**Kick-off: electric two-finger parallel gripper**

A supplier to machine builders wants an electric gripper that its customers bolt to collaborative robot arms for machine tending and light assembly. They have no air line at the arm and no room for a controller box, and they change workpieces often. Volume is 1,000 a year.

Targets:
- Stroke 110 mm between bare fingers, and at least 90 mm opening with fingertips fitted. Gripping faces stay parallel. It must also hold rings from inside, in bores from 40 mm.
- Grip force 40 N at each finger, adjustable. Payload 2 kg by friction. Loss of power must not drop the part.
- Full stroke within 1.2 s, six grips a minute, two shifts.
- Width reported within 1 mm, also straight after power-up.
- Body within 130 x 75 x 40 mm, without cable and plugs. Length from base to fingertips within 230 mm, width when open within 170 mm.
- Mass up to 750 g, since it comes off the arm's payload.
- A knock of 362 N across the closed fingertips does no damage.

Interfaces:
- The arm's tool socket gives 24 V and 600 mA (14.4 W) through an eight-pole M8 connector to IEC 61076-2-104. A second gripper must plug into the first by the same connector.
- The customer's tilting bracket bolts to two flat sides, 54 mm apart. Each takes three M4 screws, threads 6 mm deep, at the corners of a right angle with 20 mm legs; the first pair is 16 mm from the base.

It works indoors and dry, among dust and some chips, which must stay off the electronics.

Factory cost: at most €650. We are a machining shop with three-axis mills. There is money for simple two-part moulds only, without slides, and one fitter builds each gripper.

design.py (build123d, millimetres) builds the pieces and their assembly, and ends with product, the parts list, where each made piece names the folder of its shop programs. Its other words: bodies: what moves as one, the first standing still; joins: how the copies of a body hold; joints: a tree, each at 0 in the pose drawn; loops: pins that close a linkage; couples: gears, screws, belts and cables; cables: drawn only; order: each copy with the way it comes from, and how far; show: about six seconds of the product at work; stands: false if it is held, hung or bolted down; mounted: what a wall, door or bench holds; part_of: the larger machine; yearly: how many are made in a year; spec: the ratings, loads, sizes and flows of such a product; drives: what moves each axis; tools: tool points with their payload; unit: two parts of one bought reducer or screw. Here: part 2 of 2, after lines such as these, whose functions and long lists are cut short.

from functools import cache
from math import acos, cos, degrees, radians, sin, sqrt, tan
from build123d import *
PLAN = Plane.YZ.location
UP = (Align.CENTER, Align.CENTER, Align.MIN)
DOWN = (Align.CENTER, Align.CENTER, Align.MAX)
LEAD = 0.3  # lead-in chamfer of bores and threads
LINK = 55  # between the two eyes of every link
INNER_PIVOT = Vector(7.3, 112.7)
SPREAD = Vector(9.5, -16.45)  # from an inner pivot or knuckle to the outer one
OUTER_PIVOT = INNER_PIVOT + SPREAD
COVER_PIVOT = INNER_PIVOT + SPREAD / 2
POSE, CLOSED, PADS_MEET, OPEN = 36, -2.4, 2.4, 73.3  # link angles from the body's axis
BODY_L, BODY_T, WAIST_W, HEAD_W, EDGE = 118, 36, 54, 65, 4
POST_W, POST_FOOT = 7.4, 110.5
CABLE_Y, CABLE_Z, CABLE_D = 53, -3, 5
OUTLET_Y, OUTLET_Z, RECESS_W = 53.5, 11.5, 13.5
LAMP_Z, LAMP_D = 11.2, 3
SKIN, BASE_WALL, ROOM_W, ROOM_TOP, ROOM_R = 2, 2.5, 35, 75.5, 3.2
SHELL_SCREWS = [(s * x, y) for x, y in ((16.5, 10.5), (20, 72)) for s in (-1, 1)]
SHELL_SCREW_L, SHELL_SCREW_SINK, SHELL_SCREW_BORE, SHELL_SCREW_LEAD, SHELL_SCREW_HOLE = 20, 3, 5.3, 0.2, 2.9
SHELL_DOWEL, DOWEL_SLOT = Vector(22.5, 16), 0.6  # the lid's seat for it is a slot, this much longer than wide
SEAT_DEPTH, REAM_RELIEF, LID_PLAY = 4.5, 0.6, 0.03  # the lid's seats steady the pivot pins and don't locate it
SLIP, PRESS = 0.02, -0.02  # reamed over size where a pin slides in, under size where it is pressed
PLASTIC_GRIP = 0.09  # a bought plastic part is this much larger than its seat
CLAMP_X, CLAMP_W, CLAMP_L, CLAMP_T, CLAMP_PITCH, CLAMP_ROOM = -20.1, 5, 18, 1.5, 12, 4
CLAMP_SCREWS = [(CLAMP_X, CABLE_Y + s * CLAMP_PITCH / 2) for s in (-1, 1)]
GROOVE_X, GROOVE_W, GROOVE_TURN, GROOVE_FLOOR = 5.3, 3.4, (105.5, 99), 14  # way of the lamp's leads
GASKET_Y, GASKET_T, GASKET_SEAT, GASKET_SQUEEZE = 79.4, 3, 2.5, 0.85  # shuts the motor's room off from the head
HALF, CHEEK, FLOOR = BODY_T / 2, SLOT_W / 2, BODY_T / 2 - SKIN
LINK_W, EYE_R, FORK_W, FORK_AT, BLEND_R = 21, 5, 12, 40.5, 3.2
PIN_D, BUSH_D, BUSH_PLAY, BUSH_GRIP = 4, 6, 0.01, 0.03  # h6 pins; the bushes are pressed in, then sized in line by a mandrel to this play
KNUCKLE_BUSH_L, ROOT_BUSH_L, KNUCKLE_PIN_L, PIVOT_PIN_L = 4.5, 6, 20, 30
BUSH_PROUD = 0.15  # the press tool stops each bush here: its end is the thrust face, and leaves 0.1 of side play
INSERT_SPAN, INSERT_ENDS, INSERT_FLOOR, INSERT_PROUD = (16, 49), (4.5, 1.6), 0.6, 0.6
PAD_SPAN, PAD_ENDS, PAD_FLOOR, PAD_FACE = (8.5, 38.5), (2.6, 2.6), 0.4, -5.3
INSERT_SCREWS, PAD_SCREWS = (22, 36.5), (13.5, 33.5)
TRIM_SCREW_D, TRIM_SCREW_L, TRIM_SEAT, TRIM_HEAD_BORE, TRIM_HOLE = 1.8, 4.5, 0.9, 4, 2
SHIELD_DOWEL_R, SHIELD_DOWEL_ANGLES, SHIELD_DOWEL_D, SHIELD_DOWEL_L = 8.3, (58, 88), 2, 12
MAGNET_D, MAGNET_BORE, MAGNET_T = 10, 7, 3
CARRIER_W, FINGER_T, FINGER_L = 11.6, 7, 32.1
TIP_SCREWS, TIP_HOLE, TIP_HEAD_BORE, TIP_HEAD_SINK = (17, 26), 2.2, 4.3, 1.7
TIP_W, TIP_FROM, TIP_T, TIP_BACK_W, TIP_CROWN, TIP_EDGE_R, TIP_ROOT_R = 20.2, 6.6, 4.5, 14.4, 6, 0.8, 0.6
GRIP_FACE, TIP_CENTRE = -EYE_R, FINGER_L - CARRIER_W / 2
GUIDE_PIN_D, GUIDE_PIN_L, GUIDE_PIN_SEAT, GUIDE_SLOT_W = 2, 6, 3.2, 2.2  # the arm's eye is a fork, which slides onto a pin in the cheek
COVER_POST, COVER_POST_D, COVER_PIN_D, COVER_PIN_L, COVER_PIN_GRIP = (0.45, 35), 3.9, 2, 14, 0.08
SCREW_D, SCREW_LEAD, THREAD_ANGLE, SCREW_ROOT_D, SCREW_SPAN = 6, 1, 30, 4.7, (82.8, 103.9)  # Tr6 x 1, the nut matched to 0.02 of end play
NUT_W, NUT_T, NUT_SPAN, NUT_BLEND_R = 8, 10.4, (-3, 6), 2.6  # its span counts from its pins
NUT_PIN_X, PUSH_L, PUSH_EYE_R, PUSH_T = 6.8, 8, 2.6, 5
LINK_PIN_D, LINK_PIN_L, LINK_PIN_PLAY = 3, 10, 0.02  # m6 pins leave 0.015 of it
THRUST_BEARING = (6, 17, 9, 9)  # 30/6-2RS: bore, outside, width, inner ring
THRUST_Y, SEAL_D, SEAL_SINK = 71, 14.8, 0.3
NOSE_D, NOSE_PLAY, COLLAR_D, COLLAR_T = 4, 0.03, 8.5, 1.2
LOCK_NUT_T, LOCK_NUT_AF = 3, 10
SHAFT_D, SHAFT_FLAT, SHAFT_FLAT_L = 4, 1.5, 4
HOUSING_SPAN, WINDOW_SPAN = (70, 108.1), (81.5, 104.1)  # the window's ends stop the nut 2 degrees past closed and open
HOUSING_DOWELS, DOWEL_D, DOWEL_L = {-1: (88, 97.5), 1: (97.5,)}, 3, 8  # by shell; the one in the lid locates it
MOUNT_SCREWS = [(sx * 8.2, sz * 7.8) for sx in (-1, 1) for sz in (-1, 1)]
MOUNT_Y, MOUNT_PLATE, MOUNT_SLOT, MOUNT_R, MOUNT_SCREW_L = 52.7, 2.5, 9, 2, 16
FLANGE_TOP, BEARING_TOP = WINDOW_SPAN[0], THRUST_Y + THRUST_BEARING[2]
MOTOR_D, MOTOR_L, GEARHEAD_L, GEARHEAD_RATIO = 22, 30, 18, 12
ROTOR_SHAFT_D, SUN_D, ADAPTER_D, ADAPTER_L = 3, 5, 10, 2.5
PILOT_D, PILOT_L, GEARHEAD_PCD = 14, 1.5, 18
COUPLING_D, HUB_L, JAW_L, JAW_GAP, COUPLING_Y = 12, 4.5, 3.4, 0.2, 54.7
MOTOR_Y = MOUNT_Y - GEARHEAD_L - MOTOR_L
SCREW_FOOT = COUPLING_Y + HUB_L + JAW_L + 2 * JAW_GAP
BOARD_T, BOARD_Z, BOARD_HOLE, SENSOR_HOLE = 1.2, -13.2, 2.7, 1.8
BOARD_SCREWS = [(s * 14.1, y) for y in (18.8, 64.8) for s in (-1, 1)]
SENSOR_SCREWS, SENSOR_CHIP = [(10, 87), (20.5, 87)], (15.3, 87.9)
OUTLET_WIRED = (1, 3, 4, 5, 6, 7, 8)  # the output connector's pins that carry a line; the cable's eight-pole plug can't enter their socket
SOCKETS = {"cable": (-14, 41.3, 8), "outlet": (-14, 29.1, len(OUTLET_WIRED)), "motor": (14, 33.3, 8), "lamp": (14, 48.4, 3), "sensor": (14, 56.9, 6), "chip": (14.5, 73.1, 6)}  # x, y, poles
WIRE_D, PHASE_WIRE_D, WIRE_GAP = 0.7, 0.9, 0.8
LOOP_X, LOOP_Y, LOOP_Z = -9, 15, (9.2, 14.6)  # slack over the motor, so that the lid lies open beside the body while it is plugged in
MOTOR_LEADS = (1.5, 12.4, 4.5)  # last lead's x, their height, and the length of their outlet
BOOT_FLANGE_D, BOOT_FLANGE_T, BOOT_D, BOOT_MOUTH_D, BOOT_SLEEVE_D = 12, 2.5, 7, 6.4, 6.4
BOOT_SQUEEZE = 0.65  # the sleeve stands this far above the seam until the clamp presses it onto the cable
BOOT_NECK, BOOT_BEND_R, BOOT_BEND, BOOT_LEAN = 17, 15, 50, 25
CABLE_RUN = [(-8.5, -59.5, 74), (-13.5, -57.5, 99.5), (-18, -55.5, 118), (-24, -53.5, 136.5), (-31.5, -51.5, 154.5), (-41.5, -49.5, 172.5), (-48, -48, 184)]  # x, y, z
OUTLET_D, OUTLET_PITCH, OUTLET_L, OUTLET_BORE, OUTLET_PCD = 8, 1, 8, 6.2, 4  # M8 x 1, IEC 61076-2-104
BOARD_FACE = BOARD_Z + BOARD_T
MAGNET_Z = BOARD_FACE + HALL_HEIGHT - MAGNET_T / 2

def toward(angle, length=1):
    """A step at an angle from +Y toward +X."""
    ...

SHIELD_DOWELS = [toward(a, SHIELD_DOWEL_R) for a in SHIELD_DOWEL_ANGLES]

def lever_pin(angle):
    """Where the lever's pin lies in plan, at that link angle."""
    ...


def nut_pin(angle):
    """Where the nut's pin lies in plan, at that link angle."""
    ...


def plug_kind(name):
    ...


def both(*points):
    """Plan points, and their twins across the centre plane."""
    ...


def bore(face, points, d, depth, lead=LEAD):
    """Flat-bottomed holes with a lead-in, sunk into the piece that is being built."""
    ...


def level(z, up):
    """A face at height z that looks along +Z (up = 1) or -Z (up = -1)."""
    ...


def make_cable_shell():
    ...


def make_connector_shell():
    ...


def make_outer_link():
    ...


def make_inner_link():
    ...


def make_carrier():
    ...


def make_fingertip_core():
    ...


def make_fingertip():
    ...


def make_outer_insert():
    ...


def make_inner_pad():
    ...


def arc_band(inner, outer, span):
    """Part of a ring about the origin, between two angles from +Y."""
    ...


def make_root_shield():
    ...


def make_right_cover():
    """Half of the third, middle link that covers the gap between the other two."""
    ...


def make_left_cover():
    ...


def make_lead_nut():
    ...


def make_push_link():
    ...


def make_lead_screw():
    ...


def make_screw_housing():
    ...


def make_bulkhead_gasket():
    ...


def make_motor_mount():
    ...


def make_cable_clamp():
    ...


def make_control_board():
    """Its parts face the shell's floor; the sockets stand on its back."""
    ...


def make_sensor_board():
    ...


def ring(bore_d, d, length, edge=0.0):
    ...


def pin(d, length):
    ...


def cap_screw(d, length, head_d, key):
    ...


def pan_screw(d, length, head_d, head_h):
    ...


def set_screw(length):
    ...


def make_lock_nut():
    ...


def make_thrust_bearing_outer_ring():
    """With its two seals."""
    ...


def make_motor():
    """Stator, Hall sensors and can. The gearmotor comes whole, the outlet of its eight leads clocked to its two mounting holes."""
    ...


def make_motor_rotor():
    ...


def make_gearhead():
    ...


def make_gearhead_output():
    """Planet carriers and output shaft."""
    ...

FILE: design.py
def make_coupling_hub(jaws_at):
    with BuildPart() as hub:
        Cylinder(COUPLING_D / 2, HUB_L, align=UP)
        for a in (jaws_at, jaws_at + 180):
            extrude(Plane.XY.offset(HUB_L) * arc_band(3, COUPLING_D / 2, (a - 25, a + 25)), JAW_L + JAW_GAP, dir=(0, 0, 1))
        bore(level(0, -1), [(0, 0)], SHAFT_D + SLIP, HUB_L)
        bore(Plane((0, -COUPLING_D / 2, HUB_L / 2), z_dir=(0, -1, 0)), [(0, 0)], 2.5, COUPLING_D / 2, 0)
    return hub.part


def make_coupling_spider():
    with BuildPart() as spider:
        Cylinder(2.9, JAW_L + 2 * JAW_GAP, align=UP)
        for a in range(0, 360, 90):
            extrude(arc_band(2, COUPLING_D / 2 - 0.1, (a - 20, a + 20)), JAW_L + 2 * JAW_GAP, dir=(0, 0, 1))
    return spider.part


def make_socket(name):
    pitch, width, ends, height, _ = plug_kind(name)
    length = (SOCKETS[name][2] - 1) * pitch + ends
    with BuildPart() as socket:
        Box(width, length, height, align=UP)
        with Locations((0, 0, 1.2)):
            Box(width - 1, length - 1, height, align=UP, mode=Mode.SUBTRACT)
            with Locations((width / 2, 0, 0)):
                Box(1.2, 1, height, align=UP, mode=Mode.SUBTRACT)
    return socket.part


def make_plug(name):
    pitch, width, ends, height, top = plug_kind(name)
    length = (SOCKETS[name][2] - 1) * pitch + ends
    with BuildPart() as plug:
        with Locations((0, 0, 1.2)):
            Box(width - 1 + PLASTIC_GRIP, length - 1, top - 1.2, align=UP)
            with Locations((width / 2 - 0.5, 0, 0)):
                Box(1, 1, height - 1.2, align=UP)
        with Locations((0, 0, height)):
            Box(width, length, top - height, align=UP)
    return plug.part


def outlet_pins():
    """Pins 1 to 7 round the ring, and pin 8 in the middle."""
    return [toward(360 * k / 7, OUTLET_PCD / 2) for k in range(7)] + [Vector(0, 0)]


OUTLET_STEM = (WAIST_W - ROOM_W) / 2 - EDGE


def make_output_connector():
    with BuildPart() as barrel:
        Cylinder(OUTLET_D / 2, OUTLET_L, align=UP)
        chamfer(barrel.edges().sort_by(Axis.Z)[-1], 0.4)
        Cylinder(OUTLET_D / 2 + 0.5, 1, align=UP)
        Cylinder(OUTLET_D / 2, OUTLET_STEM, align=DOWN)
        with Locations(*[(0, 0, z) for z in range(3, OUTLET_L)]):
            Torus(OUTLET_D / 2 + 0.05, 0.35, mode=Mode.SUBTRACT)
        Hole(OUTLET_BORE / 2)
    return barrel.part


def make_connector_insert():
    with BuildPart() as insert:
        with Locations((0, 0, -OUTLET_STEM)):
            Cylinder((OUTLET_BORE + PLASTIC_GRIP) / 2, OUTLET_STEM + OUTLET_L - 0.5, align=UP)
        bore(level(OUTLET_L, 1), [(0, 0)], OUTLET_BORE - 0.6, 4, 0)
        with Locations(*outlet_pins()):
            Hole(0.28)
    return insert.part


def boot_path():
    """The cable's way through the boot's elbow; Z points out of the shell's edge."""
    with BuildLine(Plane.XZ.rotated((0, 0, BOOT_LEAN))) as path:
        JernArc((0, BOOT_NECK), (0, 1), BOOT_BEND_R, -BOOT_BEND)
    return path.edge()


def make_cable_boot():
    """Its sleeve fills the shell's notch and stands a little above the seam, where the clamp squeezes it onto the cable."""
    path, stem = boot_path(), (WAIST_W - ROOM_W) / 2
    across = [Plane(path @ t, x_dir=toward(-BOOT_LEAN), z_dir=path % t) for t in (0, 0.25, 0.5, 0.75, 1)]
    with BuildPart() as boot:
        Cylinder(BOOT_FLANGE_D / 2, BOOT_FLANGE_T, align=UP)
        fillet(boot.edges().sort_by(Axis.Z)[-1], 1)
        Cylinder(BOOT_D / 2, BOOT_NECK, align=UP)
        Cylinder(BOOT_SLEEVE_D / 2, stem, align=DOWN)
        Box(BOOT_SLEEVE_D, BOOT_SQUEEZE - CABLE_Z, stem, align=(Align.CENTER, Align.MAX, Align.MAX))
        for k, plane in enumerate(across):
            with BuildSketch(plane):
                Circle((BOOT_D + (BOOT_MOUTH_D - BOOT_D) * (k / 4) ** 2) / 2)
        loft()
        with BuildSketch(across[0]):
            Circle(CABLE_D / 2)
        sweep(path=path, mode=Mode.SUBTRACT)
        bore(across[0], [(0, 0)], CABLE_D, stem + BOOT_NECK, 0)
    return boot.part


def make_cable_plug():
    """Moulded M8 socket for the arm's tool connector."""
    with BuildPart() as plug:
        Cone(3.2, 4.5, 9, align=UP)
        with Locations((0, 0, 9)):
            Cylinder(4.5, 13, align=UP)
            Cylinder(2.7, 21, align=UP)
        bore(level(30, 1), outlet_pins(), 0.7, 4, 0)
    return plug.part


def make_plug_nut():
    with BuildPart() as nut:
        Cylinder(4.9, 9, align=UP)
        chamfer(nut.edges().filter_by(GeomType.CIRCLE), 0.5)
        bore(level(9, 1), [(0, 0)], OUTLET_D, 6)
        Hole(2.7)
    return nut.part


def make_lamp():
    with BuildPart() as lamp:
        Cylinder(LAMP_D / 2 - 0.05, 4, align=UP)
        fillet(lamp.edges().sort_by(Axis.Z)[-1], 1.4)
        Cylinder(1.9, 1, align=DOWN)
        Box(2.8, 0.5, 2.5, align=DOWN)
    return lamp.part


# ---------------------------------------------------------------- places

SIDES = {"near": PLAN * Rot(0, 180, 0), "far": PLAN}
REACH = toward(POSE, LINK)
OUTER = [s * Pos(OUTER_PIVOT) * Rot(0, 0, -POSE) for s in SIDES.values()]
INNER = [s * Pos(INNER_PIVOT) * Rot(0, 0, -POSE) for s in SIDES.values()]
COVER = [s * Pos(COVER_PIVOT) * Rot(0, 0, -POSE) for s in SIDES.values()]
CARRIER = [s * Pos(INNER_PIVOT + REACH) for s in SIDES.values()]
DRIVE = PLAN * Rot(-90, 0, 0)
NUT = PLAN * Pos(0, nut_pin(POSE).Y)
PUSH = [s * Plane(nut_pin(POSE), x_dir=(lever_pin(POSE) - nut_pin(POSE)).rotate(Axis.Z, -90), z_dir=(0, 0, 1)).location for s in SIDES.values()]
OUTLET = PLAN * Plane((-WAIST_W / 2 + EDGE, OUTLET_Y, OUTLET_Z), x_dir=(0, 0, 1), z_dir=(-1, 0, 0)).location
BOOT = PLAN * Plane((-WAIST_W / 2, CABLE_Y, CABLE_Z), x_dir=(0, 1, 0), z_dir=(-1, 0, 0)).location
NOSE = PLAN * Plane((0, POST_FOOT, LAMP_Z), x_dir=(1, 0, 0), z_dir=(0, 1, 0)).location
CABLE_END = Plane(CABLE_RUN[-1], z_dir=Vector(CABLE_RUN[-1]) - Vector(CABLE_RUN[-2])).location
FLIP = Rot(180, 0, 0)


def socket_place(name):
    return PLAN * Pos(*SOCKETS[name][:2], BOARD_FACE)


def pair(place, z):
    """Two places that face each other across the mid-plane, at Z = z and -z."""
    return [place * turn * Pos(0, 0, z) for turn in (Rot(0, 0, 0), FLIP)]


if __name__ == "__main__":
    outer_link, inner_link, carrier = make_outer_link(), make_inner_link(), make_carrier()
    fingertip, core = make_fingertip(), make_fingertip_core()
    insert, pad, shield = make_outer_insert(), make_inner_pad(), make_root_shield()
    right_cover, left_cover = make_right_cover(), make_left_cover()
    root_bush, knuckle_bush = (ring(PIN_D + BUSH_PLAY, BUSH_D + BUSH_GRIP, length, 0.2) for length in (ROOT_BUSH_L, KNUCKLE_BUSH_L))
    push_link, link_pin = make_push_link(), pin(LINK_PIN_D, LINK_PIN_L)
    pivot_pin, knuckle_pin, guide_pin = pin(PIN_D, PIVOT_PIN_L), pin(PIN_D, KNUCKLE_PIN_L), pin(GUIDE_PIN_D, GUIDE_PIN_L)
    dowel, cover_pin, shield_dowel = pin(DOWEL_D, DOWEL_L), pin(COVER_PIN_D, COVER_PIN_L), pin(SHIELD_DOWEL_D, SHIELD_DOWEL_L)
    shell_screw, mount_screw, gearhead_screw = cap_screw(2.5, SHELL_SCREW_L, 4.5, 2), cap_screw(2.5, MOUNT_SCREW_L, 4.5, 2), cap_screw(2, 6, 3.8, 1.5)
    tip_screw, clamp_screw, trim_screw = pan_screw(2, 8, 4, 1.6), pan_screw(2, 6, 4, 1.6), pan_screw(TRIM_SCREW_D, TRIM_SCREW_L, 3.6, 1.3)
    board_screw, sensor_screw = pan_screw(2.5, 4, 5, 2.1), pan_screw(1.6, 4, 3.2, 1.3)
    hub_screw, knuckle_screw = set_screw(4), set_screw(3)
    sockets, plugs = ({name: make(name) for name in ("cable", "outlet", "motor", "sensor", "lamp")} for make in (make_socket, make_plug))
    contact = pin(0.6, OUTLET_STEM + OUTLET_L - 0.5)
    pivots = [p for places in zip(OUTER, INNER) for p in places]
    knuckles = [p * Pos(0, LINK) for p in pivots]

    assembly = Compound(children=[
        PLAN * make_cable_shell(),  # Cable shell-1
        PLAN * make_connector_shell(),  # Connector shell-1
        *[PLAN * Pos(x, y, SHELL_SCREW_SINK - HALF) * FLIP * shell_screw for x, y in SHELL_SCREWS],  # Shell screw
        PLAN * Pos(SHELL_DOWEL) * Pos(0, 0, -SEAT_DEPTH) * dowel,  # Shell dowel-1
        *[p * Pos(0, 0, -PIVOT_PIN_L / 2) * pivot_pin for p in pivots],  # Pivot pin
        *[q * guide_pin for p in both(COVER_PIVOT) for q in pair(PLAN * Pos(*p), CHEEK + GUIDE_PIN_SEAT - GUIDE_PIN_L)],  # Guide pin
        *[p * outer_link for p in OUTER],  # Outer link
        *[p * inner_link for p in INNER],  # Inner link
        *[p * carrier for p in CARRIER],  # Carrier
        *[q * root_bush for p in pivots for q in pair(p, LINK_W / 2 + BUSH_PROUD - ROOT_BUSH_L)],  # Root bush
        *[q * knuckle_bush for p in knuckles for q in pair(p, FORK_W / 2 - BUSH_PROUD)],  # Knuckle bush
        *[p * Pos(0, 0, -KNUCKLE_PIN_L / 2) * knuckle_pin for p in knuckles],  # Knuckle pin
        *[p * Pos(k) * Pos(-EYE_R, 0) * Rot(0, -90, 0) * knuckle_screw for p in CARRIER for k in (SPREAD, Vector(0, 0))],  # Knuckle screw
        *[p * fingertip for p in CARRIER],  # Fingertip
        *[p * core for p in CARRIER],  # Fingertip core
        *[p * Pos(GRIP_FACE + FINGER_T - TIP_HEAD_SINK, y) * Rot(0, 90, 0) * tip_screw for p in CARRIER for y in TIP_SCREWS],  # Fingertip screw
        *[p * insert for p in OUTER],  # Outer insert
        *[p * Pos(INSERT_FLOOR - TRIM_SEAT, y) * Rot(0, -90, 0) * trim_screw for p in OUTER for y in INSERT_SCREWS],  # Insert screw
        *[p * pad for p in INNER],  # Inner pad
        *[p * Pos(PAD_FLOOR + TRIM_SEAT, y) * Rot(0, 90, 0) * trim_screw for p in INNER for y in PAD_SCREWS],  # Pad screw
        *[p * shield for p in OUTER],  # Root shield
        *[p * Pos(d.X, d.Y, KNUCKLE_PIN_L / 2 - SHIELD_DOWEL_L) * shield_dowel for p in OUTER for d in SHIELD_DOWELS],  # Shield dowel
        *[p * right_cover for p in COVER],  # Right cover
        *[p * left_cover for p in COVER],  # Left cover
        *[p * Pos(*COVER_POST, -COVER_PIN_L / 2) * cover_pin for p in COVER],  # Cover pin
        *[p * push_link for p in PUSH],  # Push link
        *[p * Pos(0, y, -LINK_PIN_L / 2) * link_pin for p in PUSH for y in (PUSH_L, 0)],  # Link pin
        OUTER[1] * Pos(0, 0, MAGNET_Z) * ring(MAGNET_BORE, MAGNET_D, MAGNET_T),  # Sensor magnet-1
        NUT * make_lead_nut(),  # Lead nut-1
        DRIVE * make_lead_screw(),  # Lead screw-1
        DRIVE * make_screw_housing(),  # Screw housing-1
        *[PLAN * Pos(0, y, side * (CHEEK + SEAT_DEPTH - DOWEL_L / 2) - DOWEL_L / 2) * dowel for side, places in HOUSING_DOWELS.items() for y in places],  # Housing dowel
        DRIVE * Pos(0, 0, GASKET_Y - GASKET_T / 2) * make_bulkhead_gasket(),  # Bulkhead gasket-1
        DRIVE * Pos(0, 0, THRUST_Y) * ring(THRUST_BEARING[0], THRUST_BEARING[3], THRUST_BEARING[2]),  # Thrust bearing inner ring-1
        DRIVE * Pos(0, 0, THRUST_Y) * make_thrust_bearing_outer_ring(),  # Thrust bearing outer ring-1
        DRIVE * Pos(0, 0, WINDOW_SPAN[1]) * ring(NOSE_D, BUSH_D + BUSH_GRIP, HOUSING_SPAN[1] - WINDOW_SPAN[1], 0.2),  # Nose bush-1
        DRIVE * Pos(0, 0, THRUST_Y - LOCK_NUT_T) * make_lock_nut(),  # Lock nut-1
        DRIVE * make_motor_mount(),  # Motor mount-1
        *[DRIVE * Pos(x, y, FLANGE_TOP) * mount_screw for x, y in MOUNT_SCREWS],  # Mount screw
        DRIVE * Pos(0, 0, MOTOR_Y) * make_motor(),  # Motor-1
        DRIVE * Pos(0, 0, MOTOR_Y) * make_motor_rotor(),  # Motor rotor-1
        DRIVE * Pos(0, 0, MOUNT_Y - GEARHEAD_L) * make_gearhead(),  # Gearhead-1
        DRIVE * Pos(0, 0, MOUNT_Y - GEARHEAD_L + ADAPTER_L + 1) * ring(ROTOR_SHAFT_D + SLIP, SUN_D, 4),  # Gearhead sun-1
        DRIVE * Pos(0, 0, MOUNT_Y - GEARHEAD_L) * make_gearhead_output(),  # Gearhead output-1
        *[DRIVE * Pos(0, s * GEARHEAD_PCD / 2, MOUNT_Y + MOUNT_PLATE) * gearhead_screw for s in (-1, 1)],  # Gearhead screw
        DRIVE * Pos(0, 0, COUPLING_Y) * (hub := make_coupling_hub(45)),  # Coupling hub-1
        DRIVE * Pos(0, 0, SCREW_FOOT + HUB_L) * Rot(0, 180, 0) * hub,  # Coupling hub-2
        DRIVE * Pos(0, 0, COUPLING_Y + HUB_L) * make_coupling_spider(),  # Coupling spider-1
        *[DRIVE * Pos(0, -SHAFT_FLAT - 4, y + HUB_L / 2) * Rot(90, 0, 0) * hub_screw for y in (COUPLING_Y, SCREW_FOOT)],  # Set screw
        PLAN * Pos(0, 0, BOARD_FACE) * Rot(0, 180, 0) * make_control_board(),  # Control board-1
        *[PLAN * Pos(x, y, BOARD_FACE) * board_screw for x, y in BOARD_SCREWS],  # Board screw
        PLAN * Pos(0, 0, BOARD_Z) * make_sensor_board(),  # Sensor board-1
        *[PLAN * Pos(x, y, BOARD_FACE) * sensor_screw for x, y in SENSOR_SCREWS],  # Sensor screw
        socket_place("cable") * sockets["cable"],  # Eight-pole socket-1
        socket_place("cable") * plugs["cable"],  # Eight-pole plug-1
        socket_place("outlet") * sockets["outlet"],  # Seven-pole socket-1
        socket_place("outlet") * plugs["outlet"],  # Seven-pole plug-1
        socket_place("motor") * sockets["motor"],  # Motor socket-1
        socket_place("motor") * plugs["motor"],  # Motor plug-1
        *[socket_place(name) * sockets["sensor"] for name in ("sensor", "chip")],  # Six-pole socket
        *[socket_place(name) * plugs["sensor"] for name in ("sensor", "chip")],  # Six-pole plug
        socket_place("lamp") * sockets["lamp"],  # Three-pole socket-1
        socket_place("lamp") * plugs["lamp"],  # Three-pole plug-1
        BOOT * make_cable_boot(),  # Cable boot-1
        PLAN * Pos(CLAMP_X, CABLE_Y) * make_cable_clamp(),  # Cable clamp-1
        *[PLAN * Pos(x, y, CLAMP_T) * clamp_screw for x, y in CLAMP_SCREWS],  # Clamp screw
        CABLE_END * make_cable_plug(),  # Cable plug-1
        CABLE_END * Pos(0, 0, 22) * make_plug_nut(),  # Plug nut-1
        OUTLET * make_output_connector(),  # Output connector-1
        OUTLET * make_connector_insert(),  # Connector insert-1
        *[OUTLET * Pos(p.X, p.Y, -OUTLET_STEM - 0.5) * contact for p in outlet_pins()],  # Connector pin
        NOSE * make_lamp(),  # Status lamp-1
        NOSE * Pos(0, 0, BODY_L - POST_FOOT - 3 - LEAD) * pin(LAMP_D + PLASTIC_GRIP, 3),  # Light guide-1
    ])


# ---------------------------------------------------------------- leads

def world(p):
    return (p.Z, p.X, p.Y)


def lead(colour, *corners, d=WIRE_D):
    """A wire in the body, along straight runs with round bends; its corners are given in plan."""
    points = [Vector(c) for c in corners]
    ways = [(b - a).normalized() for a, b in zip(points, points[1:])]
    marks = [(points[0], ways[0])]
    for corner, before, after in zip(points[1:], ways, ways[1:]):
        setback = 3 * d * tan(radians(before.get_angle(after)) / 2)
        marks += [(corner - before * setback, before), (corner + after * setback, after)]
    marks.append((points[-1], ways[-1]))
    return {"d": d, "finish": f"{colour} plastic", "through": [["frame", world(p), world(w)] for p, w in marks]}


def pole(name, k):
    """Where wire k enters a plug."""
    (x, y, poles), (pitch, *_, top) = SOCKETS[name], plug_kind(name)
    return Vector(x, y + (k - (poles - 1) / 2) * pitch, BOARD_FACE + top)


def above(p, z):
    return (p.X, p.Y, z)


def leads():
    wires, bend = [], 3 * WIRE_D + 0.05
    cores = ("white", "brown", "green", "yellow", "grey", "pink", "blue", "red")  # pins 1 to 8 of both M8 connectors: grey is 24 V, red 0 V
    for k, colour in enumerate(cores):
        lane, z = (k // 4 - 0.5) * WIRE_GAP, CABLE_Z + (k % 4 - 1.4) * WIRE_GAP
        end = pole("cable", 7 - k) + Vector(lane, 0)
        wires.append(lead(colour, (-ROOM_W / 2, CABLE_Y + lane, z), (end.X, CABLE_Y + lane, z), above(end, z), end))
    pins = outlet_pins()
    lanes = sorted(range(8), key=lambda k: (round(pins[k].Y, 3), pins[k].X))
    for n, k in enumerate(number - 1 for number in OUTLET_WIRED):
        colour, at = cores[k], pins[k]
        end, y, out, z = pole("outlet", n), OUTLET_Y + at.Y, OUTLET_Z + at.X, LOOP_Z[0] + k * WIRE_GAP
        turn, lane = end.X + 0.3 + 0.6 * at.Y, end.X + (lanes.index(k) + 1) * WIRE_GAP
        wires.append(lead(colour, (-ROOM_W / 2 + 0.5, y, out), (turn, y, out), (turn, OUTLET_Y - 5, out), (lane, OUTLET_Y - 10, out), (lane, OUTLET_Y - 12, out), (lane, OUTLET_Y - 21, z),
                          (lane, OUTLET_Y - 23, z), (LOOP_X, LOOP_Y + 6, z), (LOOP_X, LOOP_Y, z), (end.X, LOOP_Y, z), above(end, z), end))
    x, height, length = MOTOR_LEADS
    for k, colour in enumerate(("brown", "orange", "yellow", "red", "black", "green", "blue", "grey")):
        end, start = pole("motor", k), x + 7 - k
        wires.append(lead(colour, (start, MOTOR_Y + length, height), (start, end.Y, height), above(end, height), end, d=PHASE_WIRE_D if k < 3 else WIRE_D))
    for k, colour in enumerate(("red", "black", "yellow", "green", "blue", "white")):
        start, end = pole("chip", k), pole("sensor", 5 - k)
        z = end.Z + bend + k * WIRE_GAP
        wires.append(lead(colour, start, above(start, z), above(end, z), end))
    for k, colour in enumerate(("red", "black", "green")):
        end, s, z, top = pole("lamp", 2 - k), (k - 1) * WIRE_GAP, GROOVE_FLOOR - WIRE_GAP / 2, LOOP_Z[1]
        wires.append(lead(colour, (s, POST_FOOT - 2.5, LAMP_Z), (s, GROOVE_TURN[0] + s / 3, LAMP_Z), (GROOVE_X + s, GROOVE_TURN[1] + s / 3, z), (GROOVE_X + s, ROOM_TOP - 4, z), (GROOVE_X + s, ROOM_TOP - 12, top),
                          (GROOVE_X + s, LOOP_Y + 4 + s, top), (end.X - s, LOOP_Y + 4 + s, top), (end.X - s, end.Y, top), above(end, 0), end))
    return wires


def supply_cable():
    path, stem = boot_path(), (WAIST_W - ROOM_W) / 2
    placed = lambda p: (BOOT * Pos(p)).position
    marks = [(placed(p), placed(p + w) - placed(p)) for p, w in [(Vector(0, 0, -stem), Vector(0, 0, 1))] + [(path @ t, path % t) for t in (0, 0.5, 1)]]
    run = [marks[-1][0]] + [Vector(p) for p in CABLE_RUN]
    marks += [(p, (run[min(k + 2, len(run) - 1)] - run[k if k else 1]).normalized()) for k, p in enumerate(run[1:])]
    return {"d": CABLE_D, "finish": "black rubber", "through": [["frame", tuple(p), tuple(w)] for p, w in marks]}


# ---------------------------------------------------------------- product

def copies(name, *numbers):
    return [f"{name}-{n}" for n in numbers]


def made(folder, material, finish, **more):
    return {"folder": folder, "material": material, "finish": finish, **more}


def bought(name, material, finish, grams, **more):
    return {"bought": name, "material": material, "finish": finish, "grams": grams, **more}


def tapped(d, pitch, start, end, male=False):
    return {"male": male, "d": d, "pitch": pitch, "from": start, "to": end}


def hinge(name, on, moves, at, s, **more):
    """A hinge across the body on the side s; positive opens."""
    return {"name": name, "type": "hinge", "on": on, "moves": moves, "at": (0, s * at.X, at.Y), "axis": (-s, 0, 0), **more}


def put(names, way, travel):
    return {"put": [names] if isinstance(names, str) else names, "from": tuple(way), "travel": travel}


def finger(n, side):
    """Bodies, joins, joints, loops and assembly steps of finger n."""
    s = -1 if side == "near" else 1
    one, two = (lambda name: f"{name}-{n}"), (lambda name: copies(name, 2 * n - 1, 2 * n))
    outer, inner = (lambda name: copies(name, 4 * n - 3, 4 * n - 2)), (lambda name: copies(name, 4 * n - 1, 4 * n))
    magnet, pins, locks, lever = ["Sensor magnet-1"] * (side == "far"), two("Knuckle pin"), two("Knuckle screw"), two("Link pin")[0]
    bodies = {
        f"{side} outer link": [one("Outer link"), lever, one("Root shield"), *two("Shield dowel"), one("Outer insert"), *two("Insert screw"), *outer("Root bush"), *outer("Knuckle bush"), *magnet],
        f"{side} inner link": [one("Inner link"), one("Inner pad"), *two("Pad screw"), *inner("Root bush"), *inner("Knuckle bush")],
        f"{side} carrier": [one("Carrier"), one("Fingertip"), one("Fingertip core"), *two("Fingertip screw"), *pins, *locks],
        f"{side} cover": [one("Right cover"), one("Left cover"), one("Cover pin")],
        f"{side} push link": [one("Push link")]}
    joins = [[c, one("Outer link"), "press"] for c in [*outer("Root bush"), *outer("Knuckle bush"), lever]]
    joins += [[c, one("Inner link"), "press"] for c in inner("Root bush") + inner("Knuckle bush")]
    joins += [[c, one("Carrier"), "glue"] for c in locks] + [[one("Cover pin"), one(half), "press"] for half in ("Right cover", "Left cover")]
    # The magnet is bonded with epoxy, its poles across the link.
    joins += [[one("Fingertip"), one("Fingertip core"), "overmould"], *[[m, one("Outer link"), "glue"] for m in magnet + two("Shield dowel")]]
    along, out, way_in = (Vector(0, s * v.X, v.Y) for v in (toward(POSE), toward(POSE + 90), toward(POSE - 1.5)))
    face, outward = Vector(s, 0, 0), Vector(0, s, 0)
    # The range is that of bare fingers, 0 to 110 mm; with the tips fitted, closing ends where they meet.
    joints = [hinge("grip" if side == "near" else "far finger", "frame", f"{side} outer link", OUTER_PIVOT, s, **({"range": (CLOSED - POSE, OPEN - POSE)} if side == "near" else {})),
              hinge(f"{side} knuckle", f"{side} outer link", f"{side} carrier", OUTER_PIVOT + REACH, s),
              hinge(f"{side} inner pivot", "frame", f"{side} inner link", INNER_PIVOT, s),
              hinge(f"{side} cover pivot", f"{side} carrier", f"{side} cover", COVER_PIVOT + REACH, s),
              hinge(f"{side} lever pin", f"{side} outer link", f"{side} push link", lever_pin(POSE), s)]
    loop = lambda a, b, p, **more: {"between": [a, b], "at": (0, s * p.X, p.Y), "axis": (1, 0, 0), **more}
    loops = [loop(f"{side} inner link", f"{side} carrier", INNER_PIVOT + REACH), loop(f"{side} push link", "nut", nut_pin(POSE)),
             loop(f"{side} cover", "frame", COVER_PIVOT, type="slot", along=tuple(along))]
    from_both_faces = lambda names: [put(names[0::2], face, 12), put(names[1::2], -face, 12)]
    steps = [
        {"group": f"{side} outer", "steps": [
            {"put": [one("Outer link")]}, *from_both_faces(outer("Root bush") + outer("Knuckle bush")), *[put(m, -face, 8) for m in magnet],
            put(one("Push link"), -outward, 12), put(lever, face, 20), put(one("Root shield"), out, 20), put(two("Shield dowel"), face, 25),
            put(one("Outer insert"), out, 12), put(two("Insert screw"), -out, 10)]},
        {"group": f"{side} inner", "steps": [
            {"put": [one("Inner link")]}, *from_both_faces(inner("Root bush") + inner("Knuckle bush")), put(one("Inner pad"), -out, 10), put(two("Pad screw"), out, 10)]},
        {"group": f"{side} tip", "steps": [{"put": [one("Fingertip core")]}, put(one("Fingertip"), -outward, 15)]},
        {"group": f"{side} finger", "steps": [
            {"put": [one("Carrier")]}, put(f"@{side} tip", -outward, 15), put(two("Fingertip screw"), outward, 12),
            put(f"@{side} outer", -along + out, 30), put(pins[0], face, 25), put(locks[0], -outward, 8),
            put(f"@{side} inner", -along - out, 30), put(pins[1], face, 25), put(locks[1], -outward, 8),
            put(one("Right cover"), face, 20), put(one("Cover pin"), -face, 25), put(one("Left cover"), -face, 20)]}]
    # The finger slides in flat, its push link into the nut.
    fitting = [put(f"@{side} finger", way_in, 45), put(two("Pivot pin"), SEAM, 35), put(two("Link pin")[1], SEAM, 25)]
    return bodies, joins, joints, loops, steps, fitting


SEAM, AXIAL = Vector(1, 0, 0), Vector(0, 0, 1)
BODIES, JOINS, JOINTS, LOOPS, STEPS, FITTING = zip(finger(1, "near"), finger(2, "far"))
FAR_FINGER, FAR_PIVOTS, FAR_NUT_PIN = FITTING[1]
ALUMINIUM, NYLON, BLACK = "aluminium 6061-T6", "PA6-GF30", "#141414 plastic"
GEARMOTOR = "brushless DC motor with planetary gearbox 22 mm, 12:1, 0.5 Nm; 24 V, 13500 rpm, 17 mNm/A, 2.4 ohm, 20 mNm rated, Hall sensors"
BEARING = "sealed double-row angular-contact ball bearing 30/6-2RS, 6 x 17 x 9, C0 1.4 kN"
OUTLET_UNIT, PLUG_UNIT = "M8 panel connector, 8 pins, male, 30 V 1.5 A", "M8 cordset plug, 8 poles, female, moulded, 30 V 1.5 A"
PLUGGED = [(f"{kind} socket-{n}", f"{kind} plug-{n}") for kind, count in (("Eight-pole", 1), ("Seven-pole", 1), ("Motor", 1), ("Six-pole", 2), ("Three-pole", 1)) for n in range(1, count + 1)]
CHIP_SOCKET = "Six-pole socket-2"
MAIN_SOCKETS = [s for s, _ in PLUGGED if s != CHIP_SOCKET]

product = {
    "name": "Two-finger electric gripper, 110 mm",
    "yearly": 1000,
    "part_of": "collaborative robot arm",
    "stands": False,
    "mounted": ["Cable shell-1", "Connector shell-1"],
    "pieces": {
        "Cable shell": made("cable_shell", ALUMINIUM, "aluminium"),
        "Connector shell": made("connector_shell", ALUMINIUM, "aluminium"),
        "Outer link": made("outer_link", "aluminium 7075-T6", "aluminium"),
        "Inner link": made("inner_link", "aluminium 7075-T6", "aluminium"),
        "Carrier": made("carrier", "aluminium 7075-T6", "aluminium"),
        "Fingertip core": made("fingertip_core", "stainless steel 304", "stainless steel"),
        "Fingertip": made("fingertip", "rubber EPDM", "black rubber"),
        "Outer insert": made("outer_insert", NYLON, BLACK),
        "Inner pad": made("inner_pad", NYLON, BLACK),
        "Root shield": made("root_shield", NYLON, BLACK),
        "Right cover": made("right_cover", NYLON, BLACK),
        "Left cover": made("left_cover", NYLON, BLACK),
        "Lead screw": made("lead_screw", "alloy steel 42CrMo4", "blackened steel", threads=[tapped(SCREW_D, SCREW_LEAD, (0, 0, SCREW_SPAN[0]), (0, 0, SCREW_SPAN[1]), male=True)]),

        "Lead nut": made("lead_nut", "phosphor bronze", "bronze", threads=[tapped(SCREW_D, SCREW_LEAD, (0, NUT_SPAN[0], 0), (0, NUT_SPAN[1], 0))]),
        "Push link": made("push_link", "phosphor bronze", "bronze"),
        "Screw housing": made("screw_housing", ALUMINIUM, "aluminium"),
        "Bulkhead gasket": made("bulkhead_gasket", "foam", "black foam"),  # closed-cell NBR
        "Motor mount": made("motor_mount", ALUMINIUM, "aluminium"),
        "Cable clamp": made("cable_clamp", "stainless steel 304", "stainless steel"),
        "Control board": made("control_board", "FR4", "green plastic"),
        "Sensor board": made("sensor_board", "FR4", "green plastic"),
        "Shell screw": {"bought": f"ISO4762 M2.5x{SHELL_SCREW_L}"},
        "Mount screw": {"bought": f"ISO4762 M2.5x{MOUNT_SCREW_L}"},
        "Gearhead screw": {"bought": "ISO4762 M2x6"},
        "Fingertip screw": {"bought": "ISO7045 M2x8"},
        "Clamp screw": {"bought": "ISO7045 M2x6"},
        "Board screw": {"bought": "ISO7045 M2.5x4"},
        "Sensor screw": {"bought": "ISO7045 M1.6x4"},
        **{name: bought(f"thread-forming pan screw for plastics {TRIM_SCREW_D} x {TRIM_SCREW_L}, blunt", "steel", "zinc steel", 0.15, threads=[tapped(TRIM_SCREW_D, -0.64, (0, 0, 0), (0, 0, -TRIM_SCREW_L), male=True)])
           for name in ("Insert screw", "Pad screw")},
        "Set screw": {"bought": "ISO4026 M2.5x4"},
        "Knuckle screw": {"bought": "ISO4026 M2.5x3"},
        "Lock nut": {"bought": "ISO4035 M6x0.5"},
        "Shell dowel": {"bought": f"ISO2338 {DOWEL_D}x{DOWEL_L}"},
        "Housing dowel": {"bought": f"ISO2338 {DOWEL_D}x{DOWEL_L}"},
        "Shield dowel": {"bought": f"ISO2338 {SHIELD_DOWEL_D}x{SHIELD_DOWEL_L}"},
        "Guide pin": {"bought": f"ISO2338 {GUIDE_PIN_D}x{GUIDE_PIN_L}"},
        "Pivot pin": bought(f"hardened ground pin {PIN_D} h6 x {PIVOT_PIN_L}", "bearing steel 100Cr6", "steel", 2.9),
        "Knuckle pin": bought(f"hardened ground pin {PIN_D} h6 x {KNUCKLE_PIN_L}", "bearing steel 100Cr6", "steel", 1.9),
        "Link pin": bought(f"hardened dowel pin ISO 8734 {LINK_PIN_D} m6 x {LINK_PIN_L}", "bearing steel 100Cr6", "steel", 0.55),
        "Cover pin": bought(f"knurled pin {COVER_PIN_D} x {COVER_PIN_L}", "stainless steel 303", "steel", 0.4),
        "Root bush": bought(f"oiled sintered bronze bush {PIN_D} x {BUSH_D} x {ROOT_BUSH_L}", "sintered bronze", "copper", 0.6),
        "Knuckle bush": bought(f"oiled sintered bronze bush {PIN_D} x {BUSH_D} x {KNUCKLE_BUSH_L}", "sintered bronze", "copper", 0.4),
        "Nose bush": bought(f"oiled sintered bronze bush {NOSE_D} x {BUSH_D} x 4", "sintered bronze", "copper", 0.4),
        "Thrust bearing inner ring": bought(BEARING, "bearing steel 100Cr6", "steel", 2.5),
        "Thrust bearing outer ring": bought(BEARING, "bearing steel 100Cr6", "steel", 7.5),
        "Sensor magnet": bought(f"ring magnet NdFeB N45 {MAGNET_D} x {MAGNET_BORE} x {MAGNET_T}, magnetised across", "steel", "nickel", 0.9),
        "Motor": bought(GEARMOTOR, "steel", "blackened steel", 54),
        "Motor rotor": bought(GEARMOTOR, "steel", "steel", 13),
        "Gearhead": bought(GEARMOTOR, "steel", "steel", 31, threads=[tapped(2, 0.4, (0, s * GEARHEAD_PCD / 2, GEARHEAD_L), (0, s * GEARHEAD_PCD / 2, GEARHEAD_L - 4.5)) for s in (-1, 1)]),
        "Gearhead sun": bought(GEARMOTOR, "steel", "steel", 0.4),
        "Gearhead output": bought(GEARMOTOR, "steel", "steel", 18),
        "Coupling hub": bought("jaw coupling hub 12 mm, bore 4, 0.8 Nm", "aluminium 7075-T6", "aluminium", 1.6, threads=[tapped(2.5, 0.45, (0, -COUPLING_D / 2, HUB_L / 2), (0, -SHAFT_D / 2, HUB_L / 2))]),
        "Coupling spider": bought("jaw coupling spider 12 mm, 98 Shore A", "TPU", "red plastic", 0.3),
        **{f"{word}-pole socket": bought(f"Molex PicoBlade header 53047, {n} poles, 1 A", "PA6", "#e8e0c8 plastic", 0.03 * n) for word, n in (("Eight", 8), ("Seven", 7), ("Six", 6), ("Three", 3))},
        **{f"{word}-pole plug": bought(f"Molex PicoBlade crimp plug 51021, {n} poles, 1 A", "PA6", "white plastic", 0.03 * n) for word, n in (("Eight", 8), ("Seven", 7), ("Six", 6), ("Three", 3))},
        "Motor socket": bought("JST EH header B8B-EH-A, 8 poles, 3 A", "PA6", "#e8e0c8 plastic", 0.6),
        "Motor plug": bought("JST EH crimp plug EHR-8, 8 poles, 3 A", "PA6", "white plastic", 0.6),
        "Cable boot": bought("angled slide-in strain-relief grommet for 5 mm cable", "rubber EPDM", "black rubber", 1.3),
        "Cable plug": bought(PLUG_UNIT, "PVC", BLACK, 3),
        "Plug nut": bought(PLUG_UNIT, "brass C360", "nickel", 2.5),
        "Output connector": bought(OUTLET_UNIT, "brass C360", "nickel", 2.3, threads=[tapped(OUTLET_D, OUTLET_PITCH, (0, 0, 0), (0, 0, -OUTLET_STEM), male=True)]),
        "Connector insert": bought(OUTLET_UNIT, "PA6-GF30", BLACK, 0.4),
        "Connector pin": bought(OUTLET_UNIT, "brass C360", "gold", 0.03),
        "Status lamp": bought("LED 3 mm, red and green, common cathode, 5 mA", "PC", "clear", 0.15),
        "Light guide": bought("ribbed press-in light pipe 3 mm", "PC", "clear", 0.03),
    },
    "bodies": {
        "frame": ["Cable shell-1", "Connector shell-1"],
        **BODIES[0], **BODIES[1],
        "nut": ["Lead nut-1", *copies("Link pin", 2, 4)],
        "screw": ["Lead screw-1", "Lock nut-1", "Thrust bearing inner ring-1", "Gearhead output-1", *copies("Coupling hub", 1, 2), "Coupling spider-1", *copies("Set screw", 1, 2)],
        "rotor": ["Motor rotor-1", "Gearhead sun-1"],
    },
    "joins": [
        *JOINS[0], *JOINS[1],
        *[[c, "Cable shell-1", "press"] for c in copies("Pivot pin", 1, 2, 3, 4) + ["Shell dowel-1"]], ["Light guide-1", "Connector shell-1", "press"],
        *[[f"Guide pin-{n}", "Connector shell-1" if n % 2 else "Cable shell-1", "glue"] for n in (1, 2, 3, 4)],
        *[[c, "Screw housing-1", "press"] for c in copies("Housing dowel", 1, 2, 3) + ["Nose bush-1"]],
        *[[c, "Lead nut-1", "press"] for c in copies("Link pin", 2, 4)],
        # Threadlocker, on what turns and reverses
        ["Lock nut-1", "Lead screw-1", "glue"], *[[f"Set screw-{n}", f"Coupling hub-{n}", "glue"] for n in (1, 2)],
        # The mount's screws clamp the thrust bearing through the spigot: medium threadlocker, tightened crosswise to 0.4 Nm and no more.
        *[[c, "Motor mount-1", "glue"] for c in copies("Mount screw", 1, 2, 3, 4)],
        # High-strength threadlocker with activator keeps the output connector in its wall when a plug's nut is undone.
        ["Output connector-1", "Connector shell-1", "glue"],
        ["Gearhead sun-1", "Motor rotor-1", "glue"], ["Status lamp-1", "Connector shell-1", "glue"],
        ["Connector insert-1", "Output connector-1", "press"], *[[c, "Connector insert-1", "press"] for c in copies("Connector pin", *range(1, 9))],
        *[[s, "Sensor board-1" if s == CHIP_SOCKET else "Control board-1", "solder"] for s, _ in PLUGGED],
        *[[p, s, "press"] for s, p in PLUGGED],  # friction locks that unplug by hand
    ],
    "joints": [
        *JOINTS[0], *JOINTS[1],
        {"name": "nut", "type": "slide", "on": "frame", "moves": "nut", "at": (0, 0, nut_pin(POSE).Y), "axis": (0, 0, 1)},
        {"name": "screw", "type": "hinge", "on": "frame", "moves": "screw", "at": (0, 0, BEARING_TOP), "axis": (0, 0, 1)},
        {"name": "rotor", "type": "hinge", "on": "frame", "moves": "rotor", "at": (0, 0, MOTOR_Y), "axis": (0, 0, 1)},
    ],
    "loops": [*LOOPS[0], *LOOPS[1]],
    "couples": [
        {"follows": "screw", "drive": "nut", "ratio": -360 / SCREW_LEAD, "between": ["Lead screw-1", "Lead nut-1"]},
        {"follows": "rotor", "drive": "screw", "ratio": GEARHEAD_RATIO, "between": ["Gearhead sun-1", "Gearhead output-1"], "unit": True},
    ],
    # The lead angle of 3.3 degrees locks down to a friction of 0.056, before the drag of gearhead and seals.
    # Rated: 20 mNm x 12 x 0.85 = 204 mNm on the screw, 4.3 Nm at friction 0.10. Peak: 35 mNm at the current limit, 357 mNm, 7.5 Nm; at friction 0.17 that still gives 45 N a finger.
    # The current flows only while the fingers move or tighten. The thrust bearing takes 800 N at the limit, of 1800 N that it bears along its axis.
    "drives": [{"joint": "grip", "by": ["Motor-1", "Motor rotor-1"], "rated": 4.3, "peak": 7.5, "speed": 96}],
    "tools": [{"on": "Fingertip-1", "at": (0, -(INNER_PIVOT + REACH).X - GRIP_FACE + TIP_T, (INNER_PIVOT + REACH).Y + sum(TIP_SCREWS) / 2), "payload_kg": 2}],
    # Rails: 24 V, 0.6 A from the arm's tool socket by the grey and red cores, through fuse and diode; 3.3 V, 45 mA from the control board's regulator.
    # Motor: three-phase bridge and three Hall inputs, by the motor's eight leads on a 3 A plug. The bridge's comparator limits it to 2.06 A, which takes 0.55 A from the rail at stall.
    # Angle sensor: SPI and 3.3 V, by six leads. Status lamp: two outputs, by three leads.
    # Output connector: fused supply and signals, pin for pin, and a second gripper's width on pin 1, by seven leads; its pin 2 is spare.
    # No brake and no stop button: the arm's stop cuts the tool supply, and the lead screw keeps the grip.
    # The cable's cores go on from its jacket's end as single leads
    "cables": [supply_cable(), *leads()],
    "order": [
        *STEPS[0], *STEPS[1],
        {"group": "screw", "steps": [
            {"put": ["Lead screw-1"]}, put(["Thrust bearing inner ring-1", "Thrust bearing outer ring-1"], -AXIAL, 20),
            put("Lock nut-1", -AXIAL, 15), put("Coupling hub-2", -AXIAL, 10), put("Set screw-2", SEAM, 8)]},
        {"group": "gearmotor", "steps": [
            {"put": ["Motor-1", "Motor rotor-1", "Gearhead-1", "Gearhead sun-1", "Gearhead output-1"]}, put("Coupling hub-1", AXIAL, 20), put("Set screw-1", SEAM, 12),
            put("Motor mount-1", AXIAL, 20), put(copies("Gearhead screw", 1, 2), AXIAL, 25), put("Coupling spider-1", AXIAL, 15)]},
        {"group": "drive", "steps": [
            {"put": ["Screw housing-1"]}, put("Nose bush-1", AXIAL, 8), put(copies("Housing dowel", 1, 2), -SEAM, 10), put("Housing dowel-3", SEAM, 10),
            put("Bulkhead gasket-1", -AXIAL, 15), put("Lead nut-1", (0, 1, 0), 20),
            put("@screw", -AXIAL, 45), put("@gearmotor", -AXIAL, 20), put(copies("Mount screw", 1, 2, 3, 4), AXIAL, 40),
            FAR_FINGER, FAR_NUT_PIN]},
        {"group": "control board", "steps": [{"put": ["Control board-1"]}, put(MAIN_SOCKETS, SEAM, 8)]},
        {"group": "sensor board", "steps": [{"put": ["Sensor board-1"]}, put(CHIP_SOCKET, SEAM, 8)]},
        {"group": "lid", "steps": [
            {"put": ["Connector shell-1"]}, put(copies("Guide pin", 1, 3), -SEAM, 20),
            put(["Output connector-1", "Connector insert-1", *copies("Connector pin", *range(1, 9))], (0, -1, 0), 15),
            {"put": ["Status lamp-1"], "path": [(0, 0, -4.5), (-20, 0, 0)]}, put("Light guide-1", AXIAL, 8)]},
        {"put": ["Cable shell-1"]},
        put(copies("Guide pin", 2, 4) + ["Shell dowel-1"], SEAM, 25),
        put("@control board", SEAM, 25), put(copies("Board screw", 1, 2, 3, 4), SEAM, 25),
        put("@sensor board", SEAM, 25), put(copies("Sensor screw", 1, 2), SEAM, 25),
        put("Cable boot-1", SEAM, 15), put("Cable clamp-1", SEAM, 10), put(copies("Clamp screw", 1, 2), SEAM, 12),
        put(["Cable plug-1", "Plug nut-1"], AXIAL, 10),
        put(["Eight-pole plug-1", *copies("Six-pole plug", 1, 2)], SEAM, 15),
        # A jig holds the far finger to the drive while both are lowered, so that the magnet enters its groove.
        put("@drive", SEAM, 35), FAR_PIVOTS, put("Motor plug-1", SEAM, 20),
        *FITTING[0],
        put(["Seven-pole plug-1", "Three-pole plug-1"], SEAM, 15),
        put("@lid", SEAM, 25),
        put(copies("Shell screw", 1, 2, 3, 4), -SEAM, 25),
    ],
    "show": [
        {"move": {"grip": OPEN - POSE}, "seconds": 1.4},
        {"move": {"grip": 25 - POSE}, "seconds": 1.2},
        {"move": {"grip": 45 - POSE}, "seconds": 0.8},
        {"move": {"grip": PADS_MEET - POSE}, "seconds": 1.4},
        {"move": {"grip": 0}, "seconds": 0.8},
    ],
    "spec": {
        "grams": 650, "volts": 24, "watts": 14.4,
        "mates": [["Cable shell-1", "M4"], ["Connector shell-1", "M4"], ["Output connector-1", "M8x1"]],
        "loads": [{"on": f"Fingertip-{n}", "newtons": 40, "way": (0, s, 0)} for n, s in ((1, -1), (2, 1))]
                 + [{"on": f"Carrier-{n}", "newtons": 362 / 2, "way": (1, 0, 0)} for n in (1, 2)],
    },
}
